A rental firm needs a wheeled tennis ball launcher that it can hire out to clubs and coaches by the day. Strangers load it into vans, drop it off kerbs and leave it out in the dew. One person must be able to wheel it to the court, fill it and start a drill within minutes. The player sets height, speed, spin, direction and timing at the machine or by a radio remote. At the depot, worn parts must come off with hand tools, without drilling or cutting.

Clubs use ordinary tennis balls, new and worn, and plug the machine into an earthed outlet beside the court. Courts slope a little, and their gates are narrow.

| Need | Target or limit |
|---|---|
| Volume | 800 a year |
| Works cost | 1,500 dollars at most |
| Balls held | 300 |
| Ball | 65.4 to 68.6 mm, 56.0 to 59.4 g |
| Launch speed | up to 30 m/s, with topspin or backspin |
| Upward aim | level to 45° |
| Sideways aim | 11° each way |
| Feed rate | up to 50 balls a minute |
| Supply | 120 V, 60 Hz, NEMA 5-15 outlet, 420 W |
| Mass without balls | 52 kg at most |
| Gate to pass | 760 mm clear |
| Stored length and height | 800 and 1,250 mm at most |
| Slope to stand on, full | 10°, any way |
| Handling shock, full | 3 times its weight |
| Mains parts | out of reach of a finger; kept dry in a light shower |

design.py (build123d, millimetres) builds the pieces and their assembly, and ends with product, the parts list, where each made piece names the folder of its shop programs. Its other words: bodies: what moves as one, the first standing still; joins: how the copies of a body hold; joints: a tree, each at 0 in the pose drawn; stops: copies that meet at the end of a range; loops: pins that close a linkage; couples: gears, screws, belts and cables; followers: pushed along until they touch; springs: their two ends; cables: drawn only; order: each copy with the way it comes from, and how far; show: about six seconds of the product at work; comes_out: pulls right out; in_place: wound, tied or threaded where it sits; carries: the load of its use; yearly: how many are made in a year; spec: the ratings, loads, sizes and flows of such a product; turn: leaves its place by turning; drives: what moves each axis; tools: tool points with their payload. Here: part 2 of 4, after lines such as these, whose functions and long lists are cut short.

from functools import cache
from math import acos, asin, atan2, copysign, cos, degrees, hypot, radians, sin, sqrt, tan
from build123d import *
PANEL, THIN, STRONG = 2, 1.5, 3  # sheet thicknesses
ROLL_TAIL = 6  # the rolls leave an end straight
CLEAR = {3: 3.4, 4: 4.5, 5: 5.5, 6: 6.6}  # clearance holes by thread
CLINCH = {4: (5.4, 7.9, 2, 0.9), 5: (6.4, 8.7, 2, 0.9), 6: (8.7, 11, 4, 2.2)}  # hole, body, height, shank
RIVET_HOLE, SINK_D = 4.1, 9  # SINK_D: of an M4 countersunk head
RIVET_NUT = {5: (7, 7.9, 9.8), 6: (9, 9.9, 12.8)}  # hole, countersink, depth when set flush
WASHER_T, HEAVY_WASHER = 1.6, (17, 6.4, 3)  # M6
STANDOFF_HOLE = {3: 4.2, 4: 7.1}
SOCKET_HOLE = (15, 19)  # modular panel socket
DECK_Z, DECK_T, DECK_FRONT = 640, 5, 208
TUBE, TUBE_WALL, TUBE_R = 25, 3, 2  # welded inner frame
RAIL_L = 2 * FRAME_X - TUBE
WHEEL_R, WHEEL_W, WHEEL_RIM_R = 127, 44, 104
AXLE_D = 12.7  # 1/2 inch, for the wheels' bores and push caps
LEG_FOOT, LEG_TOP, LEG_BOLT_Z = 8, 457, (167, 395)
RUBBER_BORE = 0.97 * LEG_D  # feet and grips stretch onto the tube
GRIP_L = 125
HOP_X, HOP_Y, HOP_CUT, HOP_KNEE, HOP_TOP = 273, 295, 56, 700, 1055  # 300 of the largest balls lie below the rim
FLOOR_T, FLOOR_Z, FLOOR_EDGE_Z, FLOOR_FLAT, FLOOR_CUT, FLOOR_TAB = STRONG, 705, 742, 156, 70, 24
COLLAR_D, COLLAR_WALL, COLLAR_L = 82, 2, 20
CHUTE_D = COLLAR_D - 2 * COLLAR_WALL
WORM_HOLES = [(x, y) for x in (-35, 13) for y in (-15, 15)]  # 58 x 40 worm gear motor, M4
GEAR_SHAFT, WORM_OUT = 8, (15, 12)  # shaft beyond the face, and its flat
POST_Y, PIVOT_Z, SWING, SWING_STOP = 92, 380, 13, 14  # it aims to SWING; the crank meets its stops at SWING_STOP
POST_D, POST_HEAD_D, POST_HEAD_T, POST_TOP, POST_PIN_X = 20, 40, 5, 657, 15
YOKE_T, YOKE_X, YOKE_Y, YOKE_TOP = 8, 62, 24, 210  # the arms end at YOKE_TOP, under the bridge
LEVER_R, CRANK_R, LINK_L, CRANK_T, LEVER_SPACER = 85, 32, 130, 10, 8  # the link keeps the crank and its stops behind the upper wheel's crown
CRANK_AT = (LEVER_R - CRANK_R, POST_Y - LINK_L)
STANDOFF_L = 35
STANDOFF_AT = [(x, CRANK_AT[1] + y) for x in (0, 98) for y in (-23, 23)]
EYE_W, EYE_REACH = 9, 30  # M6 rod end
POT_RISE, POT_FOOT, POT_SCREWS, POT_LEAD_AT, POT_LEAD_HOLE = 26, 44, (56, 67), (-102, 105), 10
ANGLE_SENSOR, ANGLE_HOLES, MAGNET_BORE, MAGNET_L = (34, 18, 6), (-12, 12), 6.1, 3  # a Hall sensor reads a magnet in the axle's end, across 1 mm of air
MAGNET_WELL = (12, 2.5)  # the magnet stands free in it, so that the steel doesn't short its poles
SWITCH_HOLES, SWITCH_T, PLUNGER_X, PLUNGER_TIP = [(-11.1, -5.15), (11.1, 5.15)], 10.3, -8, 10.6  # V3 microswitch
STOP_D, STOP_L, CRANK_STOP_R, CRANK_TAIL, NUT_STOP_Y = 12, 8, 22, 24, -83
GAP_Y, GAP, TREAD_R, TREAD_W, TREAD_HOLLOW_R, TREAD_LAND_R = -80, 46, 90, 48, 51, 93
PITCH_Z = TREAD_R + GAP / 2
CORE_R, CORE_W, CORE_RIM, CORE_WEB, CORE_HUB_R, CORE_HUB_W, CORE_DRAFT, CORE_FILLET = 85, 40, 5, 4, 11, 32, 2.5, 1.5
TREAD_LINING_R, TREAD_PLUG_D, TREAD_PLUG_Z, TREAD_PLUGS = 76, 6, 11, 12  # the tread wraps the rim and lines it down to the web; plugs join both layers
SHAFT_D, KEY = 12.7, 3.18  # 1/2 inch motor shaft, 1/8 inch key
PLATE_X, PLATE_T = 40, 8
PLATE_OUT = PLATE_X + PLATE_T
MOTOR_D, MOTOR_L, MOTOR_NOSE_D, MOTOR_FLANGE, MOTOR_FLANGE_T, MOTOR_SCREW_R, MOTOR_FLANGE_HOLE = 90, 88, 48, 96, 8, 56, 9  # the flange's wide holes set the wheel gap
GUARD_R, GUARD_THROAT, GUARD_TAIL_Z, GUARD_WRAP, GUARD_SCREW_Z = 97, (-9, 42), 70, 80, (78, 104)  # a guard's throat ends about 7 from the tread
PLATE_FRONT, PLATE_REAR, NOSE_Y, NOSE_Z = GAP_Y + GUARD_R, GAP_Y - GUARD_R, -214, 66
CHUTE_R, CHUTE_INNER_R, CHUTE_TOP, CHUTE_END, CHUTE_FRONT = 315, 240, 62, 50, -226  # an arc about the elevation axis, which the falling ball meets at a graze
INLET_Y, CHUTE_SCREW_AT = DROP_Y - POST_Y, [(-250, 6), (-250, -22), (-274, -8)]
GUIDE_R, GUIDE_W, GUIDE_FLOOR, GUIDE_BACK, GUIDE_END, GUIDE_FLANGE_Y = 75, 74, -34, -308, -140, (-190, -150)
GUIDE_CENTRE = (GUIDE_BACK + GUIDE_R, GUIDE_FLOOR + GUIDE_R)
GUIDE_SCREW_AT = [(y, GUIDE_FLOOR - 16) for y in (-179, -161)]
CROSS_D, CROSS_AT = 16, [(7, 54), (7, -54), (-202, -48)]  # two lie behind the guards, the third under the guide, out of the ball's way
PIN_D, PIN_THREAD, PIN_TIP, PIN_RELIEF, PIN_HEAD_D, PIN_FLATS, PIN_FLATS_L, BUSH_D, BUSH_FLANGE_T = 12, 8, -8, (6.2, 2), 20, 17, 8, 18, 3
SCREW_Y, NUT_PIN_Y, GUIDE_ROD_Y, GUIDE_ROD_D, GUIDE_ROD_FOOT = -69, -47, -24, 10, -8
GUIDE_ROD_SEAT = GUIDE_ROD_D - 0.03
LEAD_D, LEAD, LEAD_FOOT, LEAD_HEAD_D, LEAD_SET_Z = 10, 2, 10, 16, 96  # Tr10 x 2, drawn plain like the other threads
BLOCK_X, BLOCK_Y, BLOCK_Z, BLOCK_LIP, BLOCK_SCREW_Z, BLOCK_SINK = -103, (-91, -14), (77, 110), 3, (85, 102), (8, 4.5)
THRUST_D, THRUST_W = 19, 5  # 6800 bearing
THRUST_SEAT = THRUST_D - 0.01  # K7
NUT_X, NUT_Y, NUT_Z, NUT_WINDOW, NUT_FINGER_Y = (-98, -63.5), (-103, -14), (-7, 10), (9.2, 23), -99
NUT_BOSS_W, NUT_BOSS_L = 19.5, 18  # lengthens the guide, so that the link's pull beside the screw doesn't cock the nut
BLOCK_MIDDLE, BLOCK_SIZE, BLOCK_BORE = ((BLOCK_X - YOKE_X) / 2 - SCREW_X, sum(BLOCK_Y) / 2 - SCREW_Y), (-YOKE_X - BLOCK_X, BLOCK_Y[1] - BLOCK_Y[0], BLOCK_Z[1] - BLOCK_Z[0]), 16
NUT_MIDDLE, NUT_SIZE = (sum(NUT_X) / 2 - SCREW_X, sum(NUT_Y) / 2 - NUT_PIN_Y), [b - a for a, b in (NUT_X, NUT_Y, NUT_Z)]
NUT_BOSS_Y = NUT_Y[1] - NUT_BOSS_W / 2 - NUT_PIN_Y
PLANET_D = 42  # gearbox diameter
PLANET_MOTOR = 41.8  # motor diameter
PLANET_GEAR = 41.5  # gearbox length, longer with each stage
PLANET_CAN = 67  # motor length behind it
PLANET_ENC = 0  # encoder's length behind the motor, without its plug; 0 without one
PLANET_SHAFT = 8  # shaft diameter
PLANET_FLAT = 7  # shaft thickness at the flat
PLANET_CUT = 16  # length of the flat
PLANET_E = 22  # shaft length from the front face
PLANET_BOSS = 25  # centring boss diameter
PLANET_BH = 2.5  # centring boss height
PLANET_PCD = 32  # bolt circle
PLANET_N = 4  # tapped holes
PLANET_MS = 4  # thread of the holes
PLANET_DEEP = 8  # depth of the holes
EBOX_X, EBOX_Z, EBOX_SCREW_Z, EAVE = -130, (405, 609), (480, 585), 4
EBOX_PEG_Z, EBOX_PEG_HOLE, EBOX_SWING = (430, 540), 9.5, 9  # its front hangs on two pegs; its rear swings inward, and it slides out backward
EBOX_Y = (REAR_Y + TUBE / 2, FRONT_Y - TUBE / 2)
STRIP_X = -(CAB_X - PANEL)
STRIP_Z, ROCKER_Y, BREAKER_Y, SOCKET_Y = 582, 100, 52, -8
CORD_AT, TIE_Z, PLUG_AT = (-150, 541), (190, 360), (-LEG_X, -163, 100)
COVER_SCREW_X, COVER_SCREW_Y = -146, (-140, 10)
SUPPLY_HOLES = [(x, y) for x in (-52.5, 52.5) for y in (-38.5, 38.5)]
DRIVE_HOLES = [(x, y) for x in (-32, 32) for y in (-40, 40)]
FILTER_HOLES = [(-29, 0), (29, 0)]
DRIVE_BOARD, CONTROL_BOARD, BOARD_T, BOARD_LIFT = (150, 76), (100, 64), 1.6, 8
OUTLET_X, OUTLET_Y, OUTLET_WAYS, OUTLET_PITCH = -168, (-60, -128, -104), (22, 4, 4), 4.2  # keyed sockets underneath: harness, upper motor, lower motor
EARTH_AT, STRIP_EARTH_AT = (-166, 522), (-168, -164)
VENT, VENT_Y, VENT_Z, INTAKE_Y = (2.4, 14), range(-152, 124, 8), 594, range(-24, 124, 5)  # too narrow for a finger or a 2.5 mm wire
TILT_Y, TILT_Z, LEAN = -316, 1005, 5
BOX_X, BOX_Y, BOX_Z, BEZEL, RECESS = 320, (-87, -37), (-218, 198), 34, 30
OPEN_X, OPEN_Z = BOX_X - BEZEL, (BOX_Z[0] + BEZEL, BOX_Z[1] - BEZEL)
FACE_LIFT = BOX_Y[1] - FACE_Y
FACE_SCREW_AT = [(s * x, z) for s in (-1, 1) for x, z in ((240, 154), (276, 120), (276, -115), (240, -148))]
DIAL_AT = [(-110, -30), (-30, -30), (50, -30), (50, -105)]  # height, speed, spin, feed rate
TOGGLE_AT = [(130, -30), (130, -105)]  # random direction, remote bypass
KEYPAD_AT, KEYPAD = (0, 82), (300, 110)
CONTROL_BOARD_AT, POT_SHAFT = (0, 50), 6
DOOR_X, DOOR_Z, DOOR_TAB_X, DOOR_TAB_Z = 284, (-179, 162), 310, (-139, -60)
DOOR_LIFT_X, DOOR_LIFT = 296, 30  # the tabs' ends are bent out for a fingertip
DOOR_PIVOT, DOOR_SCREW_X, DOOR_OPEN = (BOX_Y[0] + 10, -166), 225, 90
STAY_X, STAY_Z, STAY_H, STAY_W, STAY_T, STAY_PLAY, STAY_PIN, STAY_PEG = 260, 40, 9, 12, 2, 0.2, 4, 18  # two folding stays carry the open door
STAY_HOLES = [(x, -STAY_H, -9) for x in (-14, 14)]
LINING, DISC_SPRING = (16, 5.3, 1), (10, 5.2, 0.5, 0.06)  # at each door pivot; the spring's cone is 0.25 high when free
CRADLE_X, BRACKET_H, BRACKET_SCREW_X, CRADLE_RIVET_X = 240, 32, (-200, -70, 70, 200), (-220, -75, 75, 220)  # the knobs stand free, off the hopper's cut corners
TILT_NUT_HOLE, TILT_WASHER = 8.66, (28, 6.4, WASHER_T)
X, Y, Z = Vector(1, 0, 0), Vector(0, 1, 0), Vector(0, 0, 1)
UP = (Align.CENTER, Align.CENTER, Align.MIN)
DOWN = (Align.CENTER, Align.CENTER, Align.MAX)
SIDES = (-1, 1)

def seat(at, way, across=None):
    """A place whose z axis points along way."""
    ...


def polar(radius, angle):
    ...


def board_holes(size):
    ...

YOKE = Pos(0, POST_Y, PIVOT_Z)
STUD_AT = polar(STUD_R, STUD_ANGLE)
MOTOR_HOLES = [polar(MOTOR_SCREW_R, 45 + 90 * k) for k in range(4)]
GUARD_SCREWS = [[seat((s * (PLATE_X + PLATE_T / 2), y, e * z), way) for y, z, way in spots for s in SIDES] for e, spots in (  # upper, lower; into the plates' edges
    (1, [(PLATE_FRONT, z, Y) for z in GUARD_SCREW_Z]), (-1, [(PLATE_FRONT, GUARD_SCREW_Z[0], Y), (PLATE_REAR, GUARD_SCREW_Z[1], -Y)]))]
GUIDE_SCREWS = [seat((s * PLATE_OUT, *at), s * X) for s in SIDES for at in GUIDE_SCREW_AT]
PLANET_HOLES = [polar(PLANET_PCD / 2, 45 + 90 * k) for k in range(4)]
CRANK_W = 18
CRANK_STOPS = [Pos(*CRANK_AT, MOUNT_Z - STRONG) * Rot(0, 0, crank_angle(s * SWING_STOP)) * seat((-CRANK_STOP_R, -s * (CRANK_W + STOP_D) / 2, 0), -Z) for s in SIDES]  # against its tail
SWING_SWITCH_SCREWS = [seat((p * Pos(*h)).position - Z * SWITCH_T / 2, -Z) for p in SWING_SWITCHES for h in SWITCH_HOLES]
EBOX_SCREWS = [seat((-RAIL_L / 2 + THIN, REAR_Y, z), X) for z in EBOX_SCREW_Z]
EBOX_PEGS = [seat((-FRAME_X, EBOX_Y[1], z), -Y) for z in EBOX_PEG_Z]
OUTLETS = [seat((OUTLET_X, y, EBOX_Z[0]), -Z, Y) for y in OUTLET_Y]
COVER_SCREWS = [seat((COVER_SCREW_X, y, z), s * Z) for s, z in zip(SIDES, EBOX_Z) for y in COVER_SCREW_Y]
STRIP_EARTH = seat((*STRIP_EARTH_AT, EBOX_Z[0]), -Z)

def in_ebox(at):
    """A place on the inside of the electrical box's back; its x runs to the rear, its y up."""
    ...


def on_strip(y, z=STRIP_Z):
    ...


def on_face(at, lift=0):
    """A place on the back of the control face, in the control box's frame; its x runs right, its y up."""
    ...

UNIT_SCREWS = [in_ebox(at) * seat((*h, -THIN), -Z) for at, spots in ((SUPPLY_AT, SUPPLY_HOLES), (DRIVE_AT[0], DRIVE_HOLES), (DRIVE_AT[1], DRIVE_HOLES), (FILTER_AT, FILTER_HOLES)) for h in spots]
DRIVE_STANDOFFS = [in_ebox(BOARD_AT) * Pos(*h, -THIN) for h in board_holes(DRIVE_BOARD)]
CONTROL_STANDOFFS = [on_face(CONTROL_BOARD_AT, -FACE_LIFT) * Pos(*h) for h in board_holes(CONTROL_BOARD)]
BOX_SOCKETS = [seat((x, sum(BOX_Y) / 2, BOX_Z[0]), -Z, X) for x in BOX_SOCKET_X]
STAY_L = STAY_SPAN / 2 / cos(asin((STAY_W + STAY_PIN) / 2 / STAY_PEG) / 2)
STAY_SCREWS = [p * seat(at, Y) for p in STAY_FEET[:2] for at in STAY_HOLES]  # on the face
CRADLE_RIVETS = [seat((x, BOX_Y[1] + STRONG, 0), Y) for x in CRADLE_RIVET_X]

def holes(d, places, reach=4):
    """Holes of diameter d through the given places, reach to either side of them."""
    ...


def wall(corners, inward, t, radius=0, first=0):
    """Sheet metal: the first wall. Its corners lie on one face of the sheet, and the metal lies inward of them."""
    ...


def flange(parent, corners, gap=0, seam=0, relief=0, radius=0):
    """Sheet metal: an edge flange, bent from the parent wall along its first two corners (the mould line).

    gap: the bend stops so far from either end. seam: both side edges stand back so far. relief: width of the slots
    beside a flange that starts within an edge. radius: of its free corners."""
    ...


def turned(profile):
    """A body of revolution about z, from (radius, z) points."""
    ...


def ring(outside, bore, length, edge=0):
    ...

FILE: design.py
def make_yoke_bridge():
    """With the lever that the direction link pulls."""
    with BuildPart() as bridge:
        with BuildSketch():
            RectangleRounded(2 * YOKE_X + 6, 2 * YOKE_Y, 3)
            with Locations((LEVER_R / 2, 0)):
                SlotCenterToCenter(LEVER_R, 22)
        extrude(amount=YOKE_T)
        holes(POST_D + 0.2, [Pos()], YOKE_T)
        holes(4, [Pos(POST_PIN_X, 0)], YOKE_T)
        holes(6, [Pos(LEVER_R, 0)], YOKE_T)
    return bridge.part


def make_crank():
    with BuildPart() as crank:
        with BuildSketch():
            with Locations(((CRANK_R - CRANK_TAIL) / 2, 0)):
                SlotCenterToCenter(CRANK_R + CRANK_TAIL, CRANK_W)
        extrude(amount=CRANK_T)
        holes(GEAR_SHAFT, [Pos()], CRANK_T)
        holes(6, [Pos(CRANK_R, 0)], CRANK_T)
        holes(5, [seat((0, -CRANK_W / 2, CRANK_T / 2), Y)], CRANK_W / 2)  # set screw on the shaft's flat
    return crank.part


def make_direction_plate():
    with BuildPart() as plate:
        with BuildSketch():
            with Locations((49, CRANK_AT[1])):
                RectangleRounded(116, 112, 8)
        extrude(amount=STRONG)
        holes(14, [Pos(*CRANK_AT)])
        holes(CLEAR[4], [Pos(CRANK_AT[0] + x, CRANK_AT[1] + y) for x, y in WORM_HOLES] + [Pos(*at) for at in STANDOFF_AT])
        holes(3, [Pos(p.position.X, p.position.Y) for p in SWING_SWITCH_SCREWS])
        holes(6, [Pos(p.position.X, p.position.Y) for p in CRANK_STOPS])
    return plate.part


def make_pot_bracket():
    """Holds a touchless Hall potentiometer over the end of the post, or of a pivot pin."""
    y, end = 10, POT_SCREWS[1] + 8
    with BuildPart() as bracket:
        top = wall([(POT_FOOT, -y, POT_RISE), (POT_FOOT, y, POT_RISE), (-18, y, POT_RISE), (-18, -y, POT_RISE)], -Z, PANEL, 4, 2)
        riser = flange(top, [(POT_FOOT, -y, POT_RISE), (POT_FOOT, y, POT_RISE), (POT_FOOT, y, PANEL), (POT_FOOT, -y, PANEL)])
        flange(riser, [(POT_FOOT, -y, PANEL), (POT_FOOT, y, PANEL), (end, y, PANEL), (end, -y, PANEL)], radius=4)
        holes(CLEAR[3], [Pos(x, 0, POT_RISE) for x in ANGLE_HOLES])
        holes(CLEAR[4], [Pos(x, 0) for x in POT_SCREWS])
    return bracket.part


# ---------------------------------------------------------------- elevation drive
def make_screw_block():
    """Drawn about the lead screw's axis, z = 0 on its underside."""
    h, bolts = BLOCK_SIZE[2], NUT_PIN_Y - SCREW_Y
    with BuildPart() as block:
        with BuildSketch():
            with Locations(BLOCK_MIDDLE):
                RectangleRounded(*BLOCK_SIZE[:2], 3)
        extrude(amount=h)
        holes(BLOCK_BORE, [Pos()], h)
        holes(THRUST_SEAT, [Pos(0, 0, h)], h - BLOCK_LIP)
        holes(PLANET_BOSS + 0.1, [Pos(0, 0, h)], 3)
        holes(CLEAR[4], [Pos(*at) for at in PLANET_HOLES], h)
        holes(BLOCK_SINK[0], [Pos(*at) for at in PLANET_HOLES], BLOCK_SINK[1])
        holes(GUIDE_ROD_SEAT, [Pos(0, GUIDE_ROD_Y - SCREW_Y)], h)
        holes(CLEAR[5], [seat((0, bolts, z - BLOCK_Z[0]), X) for z in BLOCK_SCREW_Z], h)
        holes(5, [seat((-20, 0, LEAD_SET_Z - BLOCK_Z[0]), X)], 20)  # way in to the set screw
    return block.part


LEAD_SEAT = BLOCK_Z[0] + BLOCK_LIP + THRUST_W  # its shoulder rests here, on the bearing's inner ring
LEAD_TOP, LEAD_BORE_L, LEAD_THREAD_END = BLOCK_Z[1] - 4, 18.5, BLOCK_Z[0] + 1


def make_lead_screw():
    r, head = LEAD_D / 2, LEAD_HEAD_D / 2
    with BuildPart() as screw:
        turned([(0, LEAD_FOOT), (r - 1, LEAD_FOOT), (r, LEAD_FOOT + 1), (r, LEAD_SEAT), (6.3, LEAD_SEAT), (6.3, LEAD_SEAT + 1.5), (head, LEAD_SEAT + 1.5), (head, LEAD_TOP), (4, LEAD_TOP), (4, LEAD_TOP - LEAD_BORE_L), (0, LEAD_TOP - LEAD_BORE_L)])
        holes(4, [seat((-head, 0, LEAD_SET_Z), X)], head)
    return screw.part


NUT_PIN_HOLE = 6.1


def make_lead_nut():
    """Drawn about the middle of the screw that carries the link. Its rear end works the limit switches."""
    with BuildPart() as nut:
        with BuildSketch(Plane.XY.offset(NUT_Z[0])):
            with Locations(NUT_MIDDLE):
                RectangleRounded(*NUT_SIZE[:2], 2)
            RectangleRounded(*NUT_WINDOW, 3.2, mode=Mode.SUBTRACT)
        extrude(amount=NUT_SIZE[2])
        block(NUT_SIZE[0], NUT_BOSS_W, NUT_Z[0] - NUT_BOSS_L, NUT_Z[0], (NUT_MIDDLE[0], NUT_BOSS_Y), 2)
        holes(LEAD_D, [Pos(0, SCREW_Y - NUT_PIN_Y)], 20)
        holes(GUIDE_ROD_D + 0.1, [Pos(0, GUIDE_ROD_Y - NUT_PIN_Y)], 40)
        holes(6, [seat((0, 0, 0), X)], 30)  # tapped in the inner cheek
        holes(NUT_PIN_HOLE, [seat((-15, 0, 0), X)], 15)
    return nut.part


PIN_L = YOKE_X + BUSH_FLANGE_T + 0.2 - PLATE_OUT
PIN_END = YOKE_X + POT_RISE - PANEL - ANGLE_SENSOR[2] - 1 - PLATE_OUT


def make_pivot_pin():
    """z = 0 seats on the motor plate; its head runs on the bush's flange, and has a seat for the sensor's magnet."""
    r, thread, head = PIN_D / 2 - 0.02, PIN_THREAD / 2, PIN_HEAD_D / 2
    with BuildPart() as pin:
        turned([(0, PIN_TIP), (thread - 0.8, PIN_TIP), (thread, PIN_TIP + 0.8), (thread, -PIN_RELIEF[1]), (PIN_RELIEF[0] / 2, -PIN_RELIEF[1]), (PIN_RELIEF[0] / 2, 0),
                (r - 0.5, 0), (r, 0.5), (r, PIN_L), (head, PIN_L), (head, PIN_END), (MAGNET_BORE / 2, PIN_END), (MAGNET_BORE / 2, PIN_END - MAGNET_L), (0, PIN_END - MAGNET_L)])
        holes(MAGNET_WELL[0], [Pos(0, 0, PIN_END)], MAGNET_WELL[1])
        with Locations(*[(s * (PIN_FLATS / 2 + 5), 0, PIN_END) for s in SIDES]):
            Box(10, PIN_HEAD_D, PIN_FLATS_L, align=DOWN, mode=Mode.SUBTRACT)  # spanner flats
    return pin.part


# ---------------------------------------------------------------- pitching head
GUARD_TAP_L, GUARD_DRILL_L = 10, 13
PLATE_EDGE_HOLES = [seat((p.position.Y, p.position.Z, PLATE_T / 2), X * p.z_axis.direction.Y) for screws in GUARD_SCREWS for p in screws[::2]]


def make_motor_plate():
    """Flat: x runs along the ball's line from the elevation axis, y is up. Both plates are alike, and shut the guards' sides."""
    crown = Vector(GAP_Y, PITCH_Z) + Vector(*polar(GUARD_R, GUARD_WRAP))
    with BuildPart() as plate:
        with BuildSketch() as outline:
            with BuildLine():
                CenterArc((GAP_Y, -PITCH_Z), GUARD_R, 180, 180)
                Line((PLATE_FRONT, -PITCH_Z), (PLATE_FRONT, PITCH_Z))
                CenterArc((GAP_Y, PITCH_Z), GUARD_R, 0, GUARD_WRAP)
                Polyline(crown, (GAP_Y - 55, PITCH_Z + 47), (GAP_Y - 75, NOSE_Z + 20), (NOSE_Y, NOSE_Z), (NOSE_Y, 4 - NOSE_Z), (PLATE_REAR, 4 - NOSE_Z), (PLATE_REAR, -PITCH_Z))
            make_face()
            fillet([v for v in outline.vertices() if v.X < GAP_Y and v.Y > -NOSE_Z], 5)
            with Locations(*[(GAP_Y, s * PITCH_Z) for s in SIDES]):
                Circle(MOTOR_NOSE_D / 2 + 1.5, mode=Mode.SUBTRACT)
        extrude(amount=PLATE_T)
        holes(6, [Pos(GAP_Y + x, s * PITCH_Z + y) for s in SIDES for x, y in MOTOR_HOLES] + [Pos(*STUD_AT)], PLATE_T)
        holes(CLEAR[6], [Pos(*at) for at in CROSS_AT], PLATE_T)
        holes(PIN_THREAD, [Pos()], PLATE_T)
        holes(CLEAR[5], [Pos(*at) for at in GUIDE_SCREW_AT], PLATE_T)
        holes(4, PLATE_EDGE_HOLES, GUARD_TAP_L)
        holes(3.3, PLATE_EDGE_HOLES, GUARD_DRILL_L)
    return plate.part


CROSS_TAP_L, CROSS_DRILL_L = 16, 20


def make_cross_spacer():
    with BuildPart() as spacer:
        Cylinder(CROSS_D / 2, 2 * PLATE_X)
        chamfer(spacer.edges().filter_by(GeomType.CIRCLE), 0.5)
        holes(6, [Pos(0, 0, s * PLATE_X) for s in SIDES], CROSS_TAP_L)
        holes(5, [Pos(0, 0, s * PLATE_X) for s in SIDES], CROSS_DRILL_L)
    return spacer.part


CORE_LEAN = tan(radians(CORE_DRAFT))
TREAD_PLUG_AT = [Rot(0, 0, 360 * k / TREAD_PLUGS) * seat((CORE_R, 0, (-1) ** k * TREAD_PLUG_Z), X) for k in range(TREAD_PLUGS)]


def make_wheel_core():
    """Die-cast, then turned on the rim, the faces and the bore. The finished wheel is balanced to G6.3, by drilling its web."""
    half, hub, web, lean = CORE_W / 2, CORE_HUB_W / 2, CORE_WEB / 2, CORE_LEAN
    rim = CORE_R - CORE_RIM
    side = [(CORE_R, half), (rim, half), (rim - lean * (half - web), web), (CORE_HUB_R + lean * (hub - web), web), (CORE_HUB_R, hub), (SHAFT_D / 2 + 0.5, hub), (SHAFT_D / 2, hub - 0.5)]
    with BuildPart() as core:
        with BuildSketch(Plane.XZ) as section:
            Polygon(*side, *[(r, -z) for r, z in side[::-1]], align=None)
            fillet([v for v in section.vertices() if abs(abs(v.Y) - web) < 0.01], CORE_FILLET)
        revolve(axis=Axis.Z)
        Box(SHAFT_D / 2 + KEY / 2, KEY + 0.02, CORE_HUB_W, align=(Align.MIN, Align.CENTER, Align.CENTER), mode=Mode.SUBTRACT)
        holes(TREAD_PLUG_D, TREAD_PLUG_AT, CORE_RIM + 2)
    return core.part


def make_tread():
    """Bonded to the primed core, and locked round and through its rim. The mould holds the core by its bore, so that the face runs true."""
    side = [(TREAD_LAND_R, TREAD_W / 2), (TREAD_LINING_R + CORE_LEAN * TREAD_W / 2, TREAD_W / 2)]
    with BuildPart() as tread:
        with BuildSketch(Plane.XZ):
            Polygon(*side, (TREAD_LINING_R, 0), *[(r, -z) for r, z in side[::-1]], align=None)
            with Locations((TREAD_R + TREAD_HOLLOW_R, 0)):
                Circle(TREAD_HOLLOW_R, mode=Mode.SUBTRACT)
        revolve(axis=Axis.Z)
        add(make_wheel_core(), mode=Mode.SUBTRACT)
    return tread.part


def rolled(centre, r, start, turn, t, width, tail):
    """Sheet metal: a rolled length about an axis along x, with a straight tail; r is its inside."""
    (a, b), (c, d) = ([Vector(*centre) + Vector(*polar(radius, angle)) for radius in (r, r + t)] for angle in (start, start + turn))
    way = Vector(*polar(tail, start + turn + copysign(90, turn)))
    with BuildSketch(Plane.YZ) as section:
        with BuildLine():
            Line(a, b)
            CenterArc(centre, r, start, turn)
            CenterArc(centre, r + t, start, turn)
            Polyline(c, c + way, d + way, d)
        make_face()
    extrude(section.sketch, width / 2, both=True)


def guard(e, wrap, tail):
    """It lies on both plates' edges, and its throat lies between them; e is -1 for the lower wheel."""
    x, y, (tip, z), throat = PLATE_OUT, PLATE_FRONT + THIN, GUARD_THROAT, PLATE_X - 0.5
    front = wall([(-x, y, e * z), (x, y, e * z), (x, y, e * PITCH_Z), (-x, y, e * PITCH_Z)], -Y, THIN)
    flange(front, [(-throat, y, e * z), (throat, y, e * z), (throat, tip, e * z), (-throat, tip, e * z)], radius=2)
    rolled((GAP_Y, e * PITCH_Z), GUARD_R, 0, e * wrap, THIN, 2 * x, tail)


def make_upper_guard():
    with BuildPart() as cover:
        guard(1, GUARD_WRAP, ROLL_TAIL)
        holes(CLEAR[4], GUARD_SCREWS[0])
    return cover.part


def make_lower_guard():
    with BuildPart() as cover:
        guard(-1, 180, PITCH_Z - GUARD_TAIL_Z)
        holes(CLEAR[4] + 0.5, GUARD_SCREWS[1])
    return cover.part


def make_chute_side():
    """Flat, about the elevation axis: x runs forward, y is up."""
    r, inner, top, end = CHUTE_R + PANEL, CHUTE_INNER_R, CHUTE_TOP - PANEL, 180 + CHUTE_END
    with BuildPart() as side:
        with BuildSketch():
            with BuildLine():
                arcs = [CenterArc((0, 0), radius, 180, CHUTE_END) for radius in (r, inner)]
                Line(polar(r, end), polar(inner, end))
                Polyline((-r, 0), (-r, top), (-inner, top), (-inner, 0))
            make_face()
        extrude(amount=PANEL)
        holes(STANDOFF_HOLE[4], [Pos(*at) for at in CHUTE_SCREW_AT])
    return side.part


def make_chute_back():
    """The ball runs down it, onto the head's guide. Its top carries the hose's collar."""
    x, y, lid = PLATE_X, -CHUTE_R - PANEL, COLLAR_D / 2 + 4
    with BuildPart() as back:
        upright = wall([(-x, y, 0), (x, y, 0), (x, y, CHUTE_TOP), (-x, y, CHUTE_TOP)], Y, PANEL)
        flange(upright, [(-lid, y, CHUTE_TOP), (lid, y, CHUTE_TOP), (lid, CHUTE_FRONT, CHUTE_TOP), (-lid, CHUTE_FRONT, CHUTE_TOP)], gap=lid - x, radius=4)
        rolled((0, 0), CHUTE_R, 180, CHUTE_END, PANEL, 2 * x, ROLL_TAIL)
        holes(CHUTE_D, [Pos(0, INLET_Y, CHUTE_TOP)])
    return back.part


def make_ball_guide():
    """It runs inside the chute, scoops the ball off its back and turns it into the wheel gap."""
    x, w, z, (rear, front) = PLATE_X, GUIDE_W / 2, GUIDE_FLOOR, GUIDE_FLANGE_Y
    outline = [(w, GUIDE_CENTRE[0]), (w, rear), (x, rear), (x, front), (w, front), (w, GUIDE_END)]
    with BuildPart() as guide:
        floor = wall([(a, b, z) for a, b in outline + [(-a, b) for a, b in outline[::-1]]], -Z, PANEL)
        for s in SIDES:
            flange(floor, [(s * x, rear, z), (s * x, front, z), (s * x, front, z - 25), (s * x, rear, z - 25)], relief=3, radius=3)
        rolled(GUIDE_CENTRE, GUIDE_R, 270, -90, PANEL, GUIDE_W, ROLL_TAIL)
        holes(CLINCH[5][0], GUIDE_SCREWS, PLATE_T + PANEL + 1)
    return guide.part


# ---------------------------------------------------------------- electrical box
def outlet_size(ways):
    """The body of a two-row socket."""
    return OUTLET_PITCH * ways / 2 + 3.6, 2 * OUTLET_PITCH + 3.6

def make_electrical_box():
    low, high, post = EBOX_Z[0] + THIN, EBOX_Z[1] - THIN, -RAIL_L / 2
    rear, front = EBOX_Y[0] + 0.5, EBOX_Y[1] - 2
    with BuildPart() as box:
        back = wall([(EBOX_X, rear, low), (EBOX_X, front, low), (EBOX_X, front, high), (EBOX_X, rear, high)], -X, THIN)
        ends = [flange(back, [(EBOX_X, y, low + 3), (EBOX_X, y, high - 3), (x, y, high - 3), (x, y, low + 3)]) for y, x in ((rear, post + THIN), (front, post))]
        flange(ends[0], [(post + THIN, rear - step, z) for step, z in ((0, low + 3), (0, high - 3), (22, high - 3), (22, low + 3))], radius=3)
        for z in (low, high):
            flange(back, [(EBOX_X, rear + 3, z), (EBOX_X, front - 3, z), (post, front - 3, z), (post, rear + 3, z)], radius=3)
        holes(CLEAR[5] + 0.5, EBOX_SCREWS)
        holes(CLINCH[4][0], COVER_SCREWS)
        holes(CLEAR[3], UNIT_SCREWS)
        holes(STANDOFF_HOLE[3], DRIVE_STANDOFFS)
        holes(CLEAR[5], [in_ebox(EARTH_AT)])
        with BuildSketch(Plane.YZ.offset(EBOX_X)):  # warm air leaves under the eave
            with Locations(*[(y, VENT_Z) for y in VENT_Y if all(abs(y - p.position.Y) > 7 for p in DRIVE_STANDOFFS)]):
                SlotOverall(*VENT[::-1], rotation=90)
        extrude(amount=-THIN, mode=Mode.SUBTRACT)
    return box.part


def make_switch_strip():
    """The lid of the electrical box, and its unbroken roof; the band that carries the switches shows through the cabinet's window."""
    rear, front, (low, high), post = EBOX_Y[0] + 0.5, EBOX_Y[1] - 2, EBOX_Z, -RAIL_L / 2
    with BuildPart() as strip:
        face = wall([(STRIP_X, rear, low), (STRIP_X, front, low), (STRIP_X, front, high), (STRIP_X, rear, high)], X, THIN)
        for y in (rear, front):
            flange(face, [(STRIP_X, y, low + 3), (STRIP_X, y, high - 3), (post - 0.5, y, high - 3), (post - 0.5, y, low + 3)], gap=0.5)
        for z, x in ((low, COVER_SCREW_X + 10), (high, EBOX_X + EAVE)):
            flange(face, [(STRIP_X, rear, z), (STRIP_X, front, z), (x, front, z), (x, rear, z)], gap=3.5, radius=3)
        holes(CLEAR[4], COVER_SCREWS)
        holes(CLEAR[5], [STRIP_EARTH])
        holes(EBOX_PEG_HOLE, EBOX_PEGS, 5)
        holes(12.2, [on_strip(BREAKER_Y)])
        holes(16.2, [on_strip(*CORD_AT)])
        for place, size in ((on_strip(ROCKER_Y), (30.2, 22.2)), (on_strip(SOCKET_Y), SOCKET_HOLE), *zip(OUTLETS, ([side + 0.2 for side in outlet_size(ways)] for ways in OUTLET_WAYS))):
            with Locations(place):
                Box(*size, 2 * THIN + 1, mode=Mode.SUBTRACT)
        with BuildSketch(Plane.XY.offset(low)):  # air comes in from below
            with Locations(*[(OUTLET_X, y) for y in INTAKE_Y]):
                SlotOverall(*VENT[::-1])
        extrude(amount=THIN, mode=Mode.SUBTRACT)
    return strip.part


def board(size):
    with BuildPart() as pcb:
        Box(*size, BOARD_T, align=UP)
        holes(3.2, [Pos(*at) for at in board_holes(size)])
    return pcb.part


def make_drive_board():
    return board(DRIVE_BOARD)


def make_control_board():
    return board(CONTROL_BOARD)


# ---------------------------------------------------------------- control box
BOX_BARS = ("bottom", "right", "top", "left")


def box_bar(name):
    """One side of the control box, with its part of the mitred frame and the lip of the recess."""
    def ends(inset, y):
        corners = [Vector(x, y, z) for x, z in ((inset - BOX_X, BOX_Z[0] + inset), (BOX_X - inset, BOX_Z[0] + inset), (BOX_X - inset, BOX_Z[1] - inset), (inset - BOX_X, BOX_Z[1] - inset))]
        return corners[k], corners[(k + 1) % 4]

    k = BOX_BARS.index(name)
    rear, front, opening = ends(0, BOX_Y[1]), ends(0, BOX_Y[0]), ends(BEZEL, BOX_Y[0])
    way = (rear[1] - rear[0]).normalized()
    short = way * THIN * (k % 2)  # the uprights stand between top and bottom
    side = wall([rear[0] + short, rear[1] - short, front[1] - short, front[0] + short], way.cross(Y), THIN)
    frame = flange(side, [*front, *opening[::-1]], seam=0.5)
    a, b = opening[0] + way * 0.5, opening[1] - way * 0.5
    flange(frame, [a, b, b + Y * RECESS, a + Y * RECESS])
    holes(CLINCH[5][0], [seat((s * OPEN_X, *DOOR_PIVOT), X) for s in SIDES], 2)


def make_box_bottom():
    with BuildPart() as bar:
        box_bar("bottom")
        with Locations(*BOX_SOCKETS):
            Box(*SOCKET_HOLE, 8, mode=Mode.SUBTRACT)
    return bar.part


def make_box_right():
    with BuildPart() as bar:
        box_bar("right")
    return bar.part


def make_box_top():
    with BuildPart() as bar:
        box_bar("top")
    return bar.part


def make_box_left():
    with BuildPart() as bar:
        box_bar("left")
    return bar.part


def make_box_back():
    x, low, high = BOX_X - THIN, BOX_Z[0] + THIN, BOX_Z[1] - THIN
    with BuildPart() as back:
        wall([(a, BOX_Y[1], z) for a, z in ((-x, low), (x, low), (x, high), (-x, high))], -Y, THIN)
        holes(STANDOFF_HOLE[4], [on_face(at, -FACE_LIFT) for at in FACE_SCREW_AT])
        holes(STANDOFF_HOLE[3], CONTROL_STANDOFFS)
        holes(RIVET_HOLE, CRADLE_RIVETS, 5)
    return back.part


FACE_SIZE, FACE_MIDDLE = (2 * OPEN_X - 2, OPEN_Z[1] - OPEN_Z[0] - 2), sum(OPEN_Z) / 2
TICKS = [[Vector(*at) + Vector(*polar(r, 240 - 30 * k)) for r in (12, 16)] for at in DIAL_AT for k in range(11)]


def make_control_face():
    """Flat, y up; its back lies on z = 0."""
    with BuildPart() as face:
        with BuildSketch():
            with Locations((0, FACE_MIDDLE)):
                RectangleRounded(*FACE_SIZE, 3)
            with Locations((KEYPAD_AT[0] + 90, KEYPAD_AT[1])):
                SlotOverall(26, 6, mode=Mode.SUBTRACT)  # the keypad's tail
        extrude(amount=PANEL)
        holes(CLEAR[4], [Pos(*at) for at in FACE_SCREW_AT])
        holes(CLINCH[4][0], [Pos(p.position.X, p.position.Z) for p in STAY_SCREWS])
        holes(7.3, [Pos(*at) for at in DIAL_AT])
        holes(3, [Pos(x + 7.8, y) for x, y in DIAL_AT])
        holes(6.3, [Pos(*at) for at in TOGGLE_AT])
        with Locations(*[seat((a + b) / 2 + Z * PANEL, Z, b - a) for a, b in TICKS]):
            Box(4, 0.2, 0.3, align=DOWN, mode=Mode.SUBTRACT)
    return face.part


def make_door():
    """Flat, y up. Its two tabs rest on the frame."""
    low, high = DOOR_TAB_Z
    reach, rise = DOOR_TAB_X - DOOR_LIFT_X, (DOOR_TAB_X - DOOR_LIFT_X) * tan(radians(DOOR_LIFT))
    with BuildPart() as door:
        with BuildSketch():
            with Locations((0, sum(DOOR_Z) / 2)):
                RectangleRounded(2 * DOOR_X, DOOR_Z[1] - DOOR_Z[0], 2)
        extrude(amount=THIN)
        tabs = wall([(-DOOR_LIFT_X, low), (DOOR_LIFT_X, low), (DOOR_LIFT_X, high), (-DOOR_LIFT_X, high)], Z, THIN)
        for s in SIDES:
            flange(tabs, [(s * (DOOR_LIFT_X + x), y, z) for x, y, z in ((0, low, 0), (0, high, 0), (reach, high, rise), (reach, low, rise))], radius=5)
        holes(CLEAR[4], [Pos(s * DOOR_SCREW_X, DOOR_PIVOT[1]) for s in SIDES])
    return door.part


def make_door_hinge():
    x, y, low, high = OPEN_X - LINING[2], BOX_Y[0], DOOR_PIVOT[1] - 10, DOOR_PIVOT[1] + 10
    with BuildPart() as hinge:
        web = wall([(-x, y, low), (x, y, low), (x, y, high), (-x, y, high)], Y, PANEL)
        for s in SIDES:
            flange(web, [(s * x, y, low), (s * x, y, high), (s * x, y + 18, high), (s * x, y + 18, low)], radius=7)
        holes(5.3, [seat((0, *DOOR_PIVOT), X)], x)
        holes(CLINCH[4][0], [seat((s * DOOR_SCREW_X, y, DOOR_PIVOT[1]), Y) for s in SIDES])
    return hinge.part


def tilt_bracket(x, web_y, bore):
    """A channel about the tilt axis, x to the outside of its round-ended arms."""
    h, way = BRACKET_H / 2, 1 if web_y < 0 else -1
    web = wall([(-x, web_y, -h), (x, web_y, -h), (x, web_y, h), (-x, web_y, h)], way * Y, STRONG)
    for s in SIDES:
        flange(web, [(s * x, web_y, -h), (s * x, web_y, h), (s * x, way * h, h), (s * x, way * h, -h)], radius=h - 1)
    holes(bore, [seat((0, 0, 0), X)], x)


def make_box_cradle():
    with BuildPart() as cradle:
        tilt_bracket(CRADLE_X, BOX_Y[1], TILT_NUT_HOLE)
        holes(RIVET_HOLE, CRADLE_RIVETS)
    return cradle.part


BRACKET_X = CRADLE_X + WASHER_T + STRONG


def make_hopper_bracket():
    with BuildPart() as bracket:
        tilt_bracket(BRACKET_X, -HOP_Y - TILT_Y, 6.3)
        holes(CLEAR[5], [seat((x, -HOP_Y - TILT_Y, 0), Y) for x in BRACKET_SCREW_X])
    return bracket.part


# ---------------------------------------------------------------- standard parts
SCREW_HEADS = {"ISO7045": {3: (5.6, 2.4), 4: (8, 3.1), 5: (9.5, 3.7)}, "ISO7380": {4: (7.6, 2.2), 5: (9.5, 2.75), 6: (10.5, 3.3)}, "ISO4762": {4: (7, 4), 5: (8.5, 5), 6: (10, 6)}}
HEAD_ROUND = {"ISO7045": 0.6, "ISO7380": 0.85, "ISO4762": 0.1}
NUTS = {"ISO4032": {5: (8, 4.7)}, "ISO4035": {6: (10, 3)}, "ISO7040": {5: (8, 6.2), 6: (10, 7)}}
WASHERS = {"ISO7089": {6: (12, 6.4, WASHER_T)}}
# Thread-locking compound goes on the screws of the head, the yoke and the links, on set screws and on pivots
STANDARD = {
    "Side screw": "ISO7045 M5x12", "Rear screw": "ISO7045 M5x14", "Deck screw": "ISO7045 M5x16", "Roof screw": "ISO7045 M5x12", "Hopper screw": "ISO7045 M5x20",
    "Front screw": "ISO7380 M4x8", "Front nut": "CLINCH M4", "Drip screw": "ISO7045 M4x8", "Drip nut": "CLINCH M4", "Pillar screw": "ISO7380 M6x16",
    "Leg bolt": "ISO7380 M6x45", "Leg washer": "ISO7089 M6",
    "Earth screw": "ISO7045 M5x12", "Earth nut": "ISO4032 M5",
    "Feed motor screw": "ISO10642 M4x10", "Feed housing screw": "ISO4762 M5x10", "Hub set screw": "ISO4026 M5x6", "Disc screw": "ISO7380 M5x25",
    "Housing screw": "ISO4762 M5x14", "Pot bracket screw": "ISO7380 M4x8",
    "Direction motor screw": "ISO7380 M4x8", "Direction plate screw": "ISO7380 M4x10", "Switch screw": "ISO7045 M3x14",
    "Crank set screw": "ISO4026 M5x6", "Crank screw": "ISO7380 M6x20", "Crank washer": "ISO7089 M6", "Lever screw": "ISO7380 M6x25",
    "Direction rod": "ROD M6x90", "Tilt rod": "ROD M6x30", "Rod nut": "ISO4035 M6", "Stud screw": "ISO7380 M6x50", "Stop screw": "ISO7380 M6x12", "Sensor screw": "ISO7045 M3x6",
    "Block screw": "ISO4762 M5x50", "Elevation motor screw": "ISO4762 M4x35", "Lead set screw": "ISO4026 M4x5", "Guide rod": "ISO2338 10x110", "Nut screw": "ISO7380 M6x30",
    "Pitching motor screw": "ISO4762 M6x20", "Wheel screw": "ISO7380 M6x16", "Cross screw": "ISO7380 M6x20",
    "Guide screw": "ISO7380 M5x12", "Guide nut": "CLINCH M5", "Guard screw": "ISO7380 M4x10", "Chute standoff": "STANDOFF M4x14", "Chute screw": "ISO7380 M4x16",
    "Box screw": "ISO7045 M5x12", "Box peg": "ISO4762 M5x10", "Strip screw": "ISO7380 M4x8", "Strip nut": "CLINCH M4", "Unit screw": "ISO7045 M3x4", "Board standoff": "STANDOFF M3x8", "Board screw": "ISO7045 M3x6",
    "Bracket screw": "ISO7045 M5x14", "Bracket nut": "ISO7040 M5",
    "Face standoff": "STANDOFF M4x20", "Face screw": "ISO7380 M4x8", "Door pivot nut": "CLINCH M5", "Door pivot": "ISO7380 M5x8", "Stay screw": "ISO7380 M4x8", "Stay nut": "CLINCH M4", "Door nut": "CLINCH M4", "Door screw": "ISO7045 M4x8",
    "Receiver screw": "ISO7380 M4x8",
}


def hexagon(flats, start, end):
    with BuildSketch(Plane.XY.offset(start)) as section:
        RegularPolygon(flats / 2, 6, major_radius=False)
    return extrude(section.sketch, end - start)


def rod(d, start, end, at=(0, 0), mode=Mode.ADD):
    with Locations((*at, (start + end) / 2)):
        Cylinder(d / 2, abs(end - start), mode=mode)


def block(x, y, start, end, at=(0, 0), radius=0, mode=Mode.ADD):
    with BuildSketch(Plane((*at, start))) as plan:
        RectangleRounded(x, y, radius) if radius else Rectangle(x, y)
    extrude(plan.sketch, end - start, mode=mode)


@cache
def make_clinch_nut(d):
    hole, body, high, shank = CLINCH[d]
    with BuildPart() as nut:
        rod(hole, -shank, 0)
        rod(body, 0, high)
        holes(d, [Pos()], 10)
    return nut.part


@cache
def standard(name):
    """A screw, nut, washer or pin, from its entry in STANDARD."""
    kind, size = STANDARD[name].split()
    d, length = ([int(n) for n in size.lstrip("M").split("x")] + [0])[:2]
    with BuildPart() as part:
        if kind in SCREW_HEADS:
            across, high = SCREW_HEADS[kind][d]
            rod(across, 0, high)
            fillet(part.edges().sort_by(Axis.Z)[-1], HEAD_ROUND[kind] * high)
            rod(d, 0, -length)
            with BuildSketch(Plane.XY.offset(high)):
                if kind == "ISO7045":
                    Rectangle(0.9 * d, 0.2 * d)
                    Rectangle(0.2 * d, 0.9 * d)
                else:
                    RegularPolygon(d * (0.4 if kind == "ISO4762" else 0.31), 6, major_radius=False)
            extrude(amount=-0.55 * high, mode=Mode.SUBTRACT)
        elif kind == "ISO10642":
            turned([(0, 0), (SINK_D / 2, 0), (d / 2, (d - SINK_D) / 2), (d / 2, -length), (0, -length)])
            with BuildSketch():
                RegularPolygon(0.31 * d, 6, major_radius=False)
            extrude(amount=-1.5, mode=Mode.SUBTRACT)
        elif kind in NUTS:
            hexagon(NUTS[kind][d][0], 0, NUTS[kind][d][1])
            holes(d, [Pos()], 10)
        elif kind in WASHERS:
            add(ring(*WASHERS[kind][d]))
        elif kind == "CLINCH":
            add(make_clinch_nut(d))
        elif kind == "STANDOFF":
            add(ring(STANDOFF_HOLE[d], d, length))
        else:  # set screw, threaded rod, dowel
            rod(d, 0, length if kind == "ISO2338" else -length)
            chamfer(part.edges().filter_by(GeomType.CIRCLE), 0.1 * d)
    return part.part


@cache
def make_rivet(grip):
    with BuildPart() as rivet:
        turned([(1.2, 1.7), (2.8, 1.4), (4.2, 0.6), (4.2, 0), (2, 0), (2, -grip), (2.9, -grip - 1.6), (2.2, -grip - 4), (1.2, -grip - 4)])
    return rivet.part


@cache
def make_rivet_nut(d):
    """As set; z = 0 is the tube's face."""
    hole, sink, depth = RIVET_NUT[d]
    r, head, bore, thread_start = hole / 2, sink / 2, d / 2 + 0.3, -TUBE_WALL - 1.3
    with BuildPart() as nut:
        turned([(bore, 0), (head, 0), (r, r - head), (r, -TUBE_WALL), (r + 1.2, -TUBE_WALL), (r + 1.2, -TUBE_WALL - 0.9), (r, thread_start), (r, -depth), (d / 2, -depth), (d / 2, thread_start), (bore, thread_start)])
    return nut.part


PILLAR_L = FLOOR_Z - DECK_Z


def make_plate_standoff():
    with BuildPart() as standoff:
        hexagon(7, 0, STANDOFF_L)
        rod(4, STANDOFF_L, STANDOFF_L + DECK_T)
        holes(4, [Pos()], 10)
    return standoff.part


def make_post_nut():
    with BuildPart() as nut:
        turned([(POST_D / 2, 0), (13, 0), (16, 1.7), (16, 7), (14, 9.6), (POST_D / 2, 9.6)])
        with PolarLocations(16, 4):
            Box(4, 4, 20, mode=Mode.SUBTRACT)  # for a hook spanner
    return nut.part


def make_spring_pin():
    with BuildPart() as pin:
        add(ring(4, 2.4, 12, 0.25))
        block(3, 0.4, 0, 12, (1.5, 0), mode=Mode.SUBTRACT)
    return pin.part


def make_thin_nut(flats, d, high):
    with BuildPart() as nut:
        hexagon(flats, 0, high)
        holes(d, [Pos()], high)
    return nut.part


def make_disc_spring():
    """As fitted; its outer edge stands on z = 0."""
    outside, bore, t, cone = DISC_SPRING
    with BuildPart() as spring:
        turned([(outside / 2, 0), (outside / 2, t), (bore / 2, t + cone), (bore / 2, cone)])
    return spring.part


def stay_rivet(x, face, way):
    """Through the next leaf of a stay, with its head beyond."""
    grip = STAY_T + 2 * STAY_PLAY
    with Locations(seat((x, 0, face), way * Z)):
        Cylinder(STAY_PIN / 2, grip, align=UP)
    with Locations(seat((x, 0, face + way * grip), way * Z)):
        Cylinder(3.5, 1.5, align=UP)


def make_stay_foot():
    """The pivot runs along z; the sole lies toward -y."""
    with BuildPart() as foot:
        with BuildSketch():
            Circle(STAY_W / 2)
            Polygon((-STAY_W / 2, 0), (-20, STAY_T - STAY_H), (20, STAY_T - STAY_H), (STAY_W / 2, 0), align=None)
        extrude(amount=STAY_T)
        block(44, STAY_T, -15, STAY_T, (0, STAY_T / 2 - STAY_H))
        holes(STAY_PIN + 0.2, [Pos()])
        holes(CLEAR[4], [seat(at, Y) for at in STAY_HOLES])
    return foot.part


def stay_leaf(length):
    with BuildSketch() as leaf:
        with Locations((length / 2, 0)):
            SlotCenterToCenter(length, STAY_W)
    extrude(leaf.sketch, STAY_T)
    stay_rivet(0, 0, -1)


def make_stay_arm():
    """The peg beyond its knee stops the link."""
    with BuildPart() as arm:
        stay_leaf(STAY_L + STAY_PEG)
        stay_rivet(STAY_L, STAY_T, 1)
        rod(STAY_PIN, STAY_T, 2.5 * STAY_T, (STAY_L + STAY_PEG, 0))
    return arm.part


def make_stay_link():
    with BuildPart() as link:
        stay_leaf(STAY_L)
        holes(STAY_PIN + 0.2, [Pos(STAY_L, 0)])
    return link.part


def make_pivot_bush():
    """z = 0 is under the flange; the outside is r7, for a reamed H7 seat."""
    r = (BUSH_D + 0.04) / 2
    with BuildPart() as bush:
        turned([(6.02, -BUSH_FLANGE_T), (12, -BUSH_FLANGE_T), (12, 0), (r, 0), (r, 5), (6.02, 5)])
    return bush.part


def make_rod_end():
    """The ball's bore runs along y, the shank down z."""
    with BuildPart() as eye:
        Cylinder(9, 6.75, rotation=(90, 0, 0))
        fillet(eye.edges().filter_by(GeomType.CIRCLE), 1)
        rod(10, -EYE_REACH, -7.7)
        hexagon(11, -EYE_REACH, 5 - EYE_REACH)
        holes(6, [Pos(0, 0, -EYE_REACH)], 12)
        Sphere(6.38, mode=Mode.SUBTRACT)
    return eye.part


def make_rod_end_ball():
    with BuildPart() as ball:
        Sphere(6.35)
        Box(13, EYE_W, 13, mode=Mode.INTERSECT)
        holes(6, [seat((0, 0, 0), Y)], EYE_W)
    return ball.part


# ---------------------------------------------------------------- bought running gear
def make_wheel_centre():
    """z points outward; one of its three ribs lies along x."""
    h, r, bore = WHEEL_W / 2, WHEEL_RIM_R, AXLE_D / 2 + 0.15
    side = [(r, h - 1), (r - 4, h - 1), (r - 7, 2), (19, 2), (18, h), (bore, h)]
    with BuildPart() as centre:
        turned(side + [(a, -z) for a, z in side[::-1]])
        with BuildSketch(Plane.XZ) as rib:
            Polygon((17, 4 - h), (r - 3, 9 - h), (r - 3, h - 9), (17, h - 4), align=None)
        for k in range(3):
            extrude(Rot(0, 0, 120 * k) * rib.sketch, 2.5, both=True)
    return centre.part


def make_tyre():
    h = WHEEL_W / 2
    with BuildPart() as tyre:
        with BuildSketch(Plane.XZ) as section:
            with Locations((WHEEL_RIM_R, 0)):
                Rectangle(WHEEL_R - WHEEL_RIM_R, WHEEL_W, align=(Align.MIN, Align.CENTER))
            fillet(section.vertices().group_by(Axis.X)[-1], 8)
            with Locations(*[(WHEEL_R, z * h) for z in (-0.54, -0.18, 0.18, 0.54)]):
                Rectangle(4, 2, mode=Mode.SUBTRACT)
        revolve(axis=Axis.Z)
    return tyre.part


def make_axle_cap():
    with BuildPart() as cap:
        Cone(13, 11, 16, align=UP)
        fillet(cap.edges().sort_by(Axis.Z)[-1], 7)
        holes(AXLE_D - 0.12, [Pos()], 6.2)  # over its spring teeth
    return cap.part


def make_foot():
    with BuildPart() as foot:
        turned([(0, 0), (17, 0), (19, 2), (19, 11), (16.5, 14), (16, 42), (15, 44), (RUBBER_BORE / 2, 44), (RUBBER_BORE / 2, LEG_FOOT), (0, LEG_FOOT)])
        with Locations((0, 0, 14)), PolarLocations(16.5, 16):
            Box(2, 1.6, 30, align=UP, mode=Mode.SUBTRACT)
    return foot.part


def make_grip():
    """z = 0 is the tube's end."""
    ribs = [(r, z + step) for z in range(14 - GRIP_L, -8, 8) for r, step in ((15.5, 0), (14.8, 1), (15.5, 2))]
    with BuildPart() as grip:
        turned([(RUBBER_BORE / 2, 0), (RUBBER_BORE / 2, 3 - GRIP_L), (15.5, 3 - GRIP_L), *ribs, (15.5, 1), (13.5, 3), (3, 3), (3, 0)])
    return grip.part


KNOB_STUD = 20


def make_knob():
    """Three lobes; z = 0 is the face that clamps."""
    with BuildPart() as knob:
        with BuildSketch(Plane.XY.offset(12)) as lobes:
            RegularPolygon(24.5, 3)
            with PolarLocations(53, 3, start_angle=60):
                Circle(42.7, mode=Mode.SUBTRACT)
            fillet([v for v in lobes.vertices() if hypot(v.X, v.Y) > 24], 3.5)
        extrude(amount=12)
        fillet(knob.faces().sort_by(Axis.Z)[-1].edges(), 2)
        Cone(7, 10, 12, align=UP)
        rod(6, 0, -KNOB_STUD)
    return knob.part


# ---------------------------------------------------------------- bought drive parts
WORM_BACK, WORM_AXIS = -92, -16.5


def make_worm_motor():
    with BuildPart() as motor:
        block(58, 40, 2 * WORM_AXIS, 0, (-11, 0), 3)
        rod(13, 0, 1)
        with Locations(seat((WORM_BACK, 0, WORM_AXIS), X)):
            Cylinder(15.75, 52, align=UP)
            Cylinder(6.3, 2.4, align=DOWN)
        with Locations(*[(WORM_BACK - 4, s * 10, WORM_AXIS) for s in SIDES]):
            Box(8, 0.5, 2.8)
        holes(GEAR_SHAFT + 0.1, [Pos()], 30)
        holes(4, [Pos(*at) for at in WORM_HOLES], 6)
    return motor.part


def make_worm_shaft():
    """The output of a worm gear motor, its flat toward +x."""
    out, flat = WORM_OUT
    with BuildPart() as shaft:
        rod(GEAR_SHAFT, -30, out)
        chamfer(shaft.edges().sort_by(Axis.Z)[-1], 0.4)
        block(8, 8, out - flat, out, (7, 0), mode=Mode.SUBTRACT)
    return shaft.part


def make_planet_gearbox():
    with BuildPart() as box:
        with Locations((0, 0, -PLANET_GEAR / 2)):
            Cylinder(PLANET_D / 2, PLANET_GEAR)
        chamfer(box.edges(), 0.4)
        with BuildSketch(Plane.XY.offset(-PLANET_DEEP - 1), Plane.XY.offset(2 - PLANET_GEAR)):
            Circle(PLANET_D / 2)
            Circle(PLANET_D / 2 - 0.4, mode=Mode.SUBTRACT)
        extrude(amount=0.5, mode=Mode.SUBTRACT)  # joints of front cover, ring gear and motor flange
        with Locations((0, 0, PLANET_BH / 2)):
            Cylinder(PLANET_BOSS / 2, PLANET_BH)
        with PolarLocations(PLANET_PCD / 2, PLANET_N, 45):
            Cylinder(PLANET_MS / 2, 2 * PLANET_DEEP, mode=Mode.SUBTRACT)
        Cylinder(PLANET_SHAFT / 2 + 0.1, 2 * PLANET_DEEP, mode=Mode.SUBTRACT)
    return box.part


def make_planet_motor():
    end = -PLANET_GEAR - PLANET_CAN
    with BuildPart() as motor:
        with Locations((0, 0, end + PLANET_CAN / 2)):
            Cylinder(PLANET_MOTOR / 2, PLANET_CAN)
        fillet(motor.edges().group_by(Axis.Z)[0], PLANET_MOTOR * 0.03)
        with Locations((0, 0, end + PLANET_CAN * 0.45)):
            Cylinder(PLANET_MOTOR / 2 + 0.08, PLANET_CAN * 0.6)  # flux ring rolled round the can
        if PLANET_ENC:
            with Locations((0, 0, end - PLANET_ENC / 2)):
                Cylinder(PLANET_MOTOR * 0.45, PLANET_ENC)  # encoder under its cap
            with Locations((0, -PLANET_MOTOR * 0.2, end - PLANET_ENC - 2)):
                Box(15, 5, 5)  # six-way plug
            with Locations((0, -PLANET_MOTOR * 0.2, end - PLANET_ENC - 3)):
                Box(13, 3.6, 4, mode=Mode.SUBTRACT)
        else:
            with Locations((0, 0, end - 1)):
                Cylinder(PLANET_MOTOR * 0.16, 2)  # rear bearing
            with Locations((PLANET_MOTOR * 0.33, 0, end - 2.5), (-PLANET_MOTOR * 0.33, 0, end - 2.5)):
                Box(0.5, PLANET_MOTOR * 0.09, 7)  # terminals
    return motor.part


def make_planet_shaft():
    with BuildPart() as shaft:
        with Locations((0, 0, (PLANET_E - PLANET_DEEP) / 2)):
            Cylinder(PLANET_SHAFT / 2, PLANET_E + PLANET_DEEP)
        chamfer(shaft.edges().group_by(Axis.Z)[-1], 0.4)
        with Locations((PLANET_FLAT, 0, PLANET_E - PLANET_CUT / 2)):
            Box(PLANET_SHAFT, PLANET_SHAFT, PLANET_CUT, mode=Mode.SUBTRACT)  # the flat
    return shaft.part


HUB_SEAT = PLATE_OUT - CORE_HUB_W / 2  # along a pitching motor's shaft
HUB_END, KEY_L = HUB_SEAT + CORE_HUB_W, 22


def make_pitching_motor():
    r, nose = MOTOR_D / 2, MOTOR_NOSE_D / 2
    with BuildPart() as motor:
        turned([(0, -MOTOR_L), (r - 6, -MOTOR_L), (r, 6 - MOTOR_L), (r, 16 - MOTOR_L), (r - 1, 16 - MOTOR_L), (r - 1, 0), (nose, 0), (nose, 15), (nose - 1, 16), (7.6, 16), (7.6, -40), (0, -40)])
        block(MOTOR_FLANGE, MOTOR_FLANGE, -MOTOR_FLANGE_T, 0, radius=8)
        holes(15.2, [Pos()], MOTOR_FLANGE_T)
        holes(MOTOR_FLANGE_HOLE, [Pos(*at) for at in MOTOR_HOLES], MOTOR_FLANGE_T)
    return motor.part


def make_pitching_shaft():
    with BuildPart() as shaft:
        turned([(0, -40), (7.5, -40), (7.5, HUB_SEAT), (SHAFT_D / 2 - 0.01, HUB_SEAT), (SHAFT_D / 2 - 0.01, HUB_END - 1), (3, HUB_END - 1), (3, HUB_END - 19), (0, HUB_END - 19)])
        block(KEY, KEY, PLATE_OUT - KEY_L / 2, PLATE_OUT + KEY_L / 2, (SHAFT_D / 2 - 0.05, 0), mode=Mode.SUBTRACT)
    return shaft.part


def make_key():
    with BuildPart() as key:
        Box(KEY, KEY, KEY_L)
    return key.part


INLET = YOKE * Pos(0, INLET_Y, CHUTE_TOP)
HOSE_TOP, HOSE_FOOT, HOSE_WALL = DECK_Z - DECK_T - 4, PIVOT_Z + CHUTE_TOP + 4, 0.4


def make_hose():
    """Drawn as long as it hangs, from the deck's collar to the chute's, as a plain wall without its helix"""
    return ring(COLLAR_D + 2 * HOSE_WALL, COLLAR_D, HOSE_TOP - HOSE_FOOT)


def make_hose_clamp():
    r = COLLAR_D / 2 + HOSE_WALL / 2  # drawn tight
    with BuildPart() as clamp:
        rod(2 * r + 1.4, -4.5, 4.5)
        with Locations(seat((r + 4.5, 0, 0), Y)):
            Cylinder(4.5, 22)
        holes(2 * r, [Pos()], 5)
    return clamp.part


# ---------------------------------------------------------------- bought electrical parts
def make_pot():
    """Seats on z = 0; the lugs point to -y."""
    with BuildPart() as pot:
        rod(16.5, -8.5, 0)
        rod(7, 0, 7)
        block(14, 12.5, -3.3, -1.9, (0, -6.25))
        for x in (-5, 0, 5):
            block(2.2, 17.5, -3.8, -3.3, (x, -8.75))
        block(0.9, 2.4, -0.5, 1.5, (7.8, 0))  # locating tab
        rod(POT_SHAFT + 0.12, -1.5, 7, mode=Mode.SUBTRACT)
    return pot.part


def make_pot_shaft():
    with BuildPart() as shaft:
        rod(POT_SHAFT, -1.4, 15)
        chamfer(shaft.edges().sort_by(Axis.Z)[-1], 0.5)
    return shaft.part


def make_angle_sensor():
    """z = 0 lies on its bracket."""
    with BuildPart() as sensor:
        block(*ANGLE_SENSOR[:2], -ANGLE_SENSOR[2], 0, radius=4)
        holes(3, [Pos(x, 0) for x in ANGLE_HOLES], ANGLE_SENSOR[2])
    return sensor.part


def make_magnet():
    with BuildPart() as magnet:
        rod(6, -MAGNET_L, 0)
    return magnet.part


def make_dial_knob():
    with BuildPart() as knob:
        Cone(10, 8.5, 16, align=UP)
        fillet(knob.edges().sort_by(Axis.Z)[-1], 1.5)
        with Locations((0, 0, 16)):
            Box(1, 7, 1, align=(Align.CENTER, Align.MIN, Align.CENTER), mode=Mode.SUBTRACT)  # pointer
        holes(13, [Pos()], 4)
        holes(POT_SHAFT, [Pos()], 12)
    return knob.part


def make_limit_switch():
    with BuildPart() as switch:
        block(27.8, 15.9, -SWITCH_T / 2, SWITCH_T / 2, radius=1)
        block(0.5, 8, -2.4, 2.4, (6, -11.9))
        for y in (-4.5, 1.5):
            block(8, 0.5, -2.4, 2.4, (17.8, y))
        holes(3.1, [Pos(*at) for at in SWITCH_HOLES], SWITCH_T)
        holes(3.4, [seat((PLUNGER_X, 8, 0), Y)], 6)
    return switch.part


def make_switch_plunger():
    with BuildPart() as plunger:
        with Locations(seat((PLUNGER_X, PLUNGER_TIP, 0), Y)):
            Cylinder(1.6, 6, align=DOWN)
        fillet(plunger.edges().sort_by(Axis.Y)[-1], 1)
    return plunger.part


SENSOR_L = 45


def make_ball_sensor():
    """Its lens lies just under z = 0."""
    with BuildPart() as sensor:
        rod(12, -0.5, 8 - SENSOR_L)
        rod(10, 8 - SENSOR_L, -SENSOR_L)
    return sensor.part


def make_power_supply():
    """Its terminals lie at +x."""
    with BuildPart() as supply:
        block(129, 97, 0, 4)
        block(112, 97, 0, 30, (-8.5, 0))
        block(15, 68, 0, 17, (55, -12))
        with Locations((-8.5, 0, 30)), GridLocations(16, 16, 6, 5):
            Cylinder(4, 2, mode=Mode.SUBTRACT)
        holes(3, [Pos(*at) for at in SUPPLY_HOLES], 3)
    return supply.part


def make_speed_drive():
    """An aluminium chassis with its board; the terminals lie along the top edge."""
    with BuildPart() as drive:
        block(76, 92, 0, 4)
        block(4, 92, 4, 32, (36, 0))
        block(66, 70, 4, 14, (-2, -2))
        block(60, 9, 14, 22, (-2, 28))
        rod(22, 14, 32, (-14, -14))
        holes(3, [Pos(*at) for at in DRIVE_HOLES])
    return drive.part


def make_mains_filter():
    with BuildPart() as can:
        block(68, 16, 0, 3, radius=4)
        block(46, 36, 0, 22, radius=3)
        for x in SIDES:
            for y in SIDES:
                block(6.3, 0.8, 22, 29, (x * 15, y * 8))
        holes(3, [Pos(*at) for at in FILTER_HOLES])
    return can.part


def snap_wedges(half, width, panel, ramp=7):
    """Barbs on both ends of a body that snaps into a panel from +z."""
    with BuildSketch(Plane.XZ) as wedges:
        Polygon((half - 0.3, -panel), (half + 0.6, -panel), (half - 0.3, -panel - ramp), align=None)
        mirror(about=Plane.YZ)
    extrude(wedges.sketch, width / 2, both=True)


def make_power_switch():
    with BuildPart() as switch:
        block(32, 25, 0, 2.2, radius=1)
        block(29.9, 21.9, -17, 0)
        snap_wedges(15.1, 10, THIN)
        for x in (0, 10):
            for y in (-5.5, 5.5):
                block(0.8, 6.3, -26, -17, (x, y))
        block(27.9, 20.5, -5.7, 3, mode=Mode.SUBTRACT)
        holes(1.3, [seat((0, 0, 1.1), Y)], 10.7)
    return switch.part
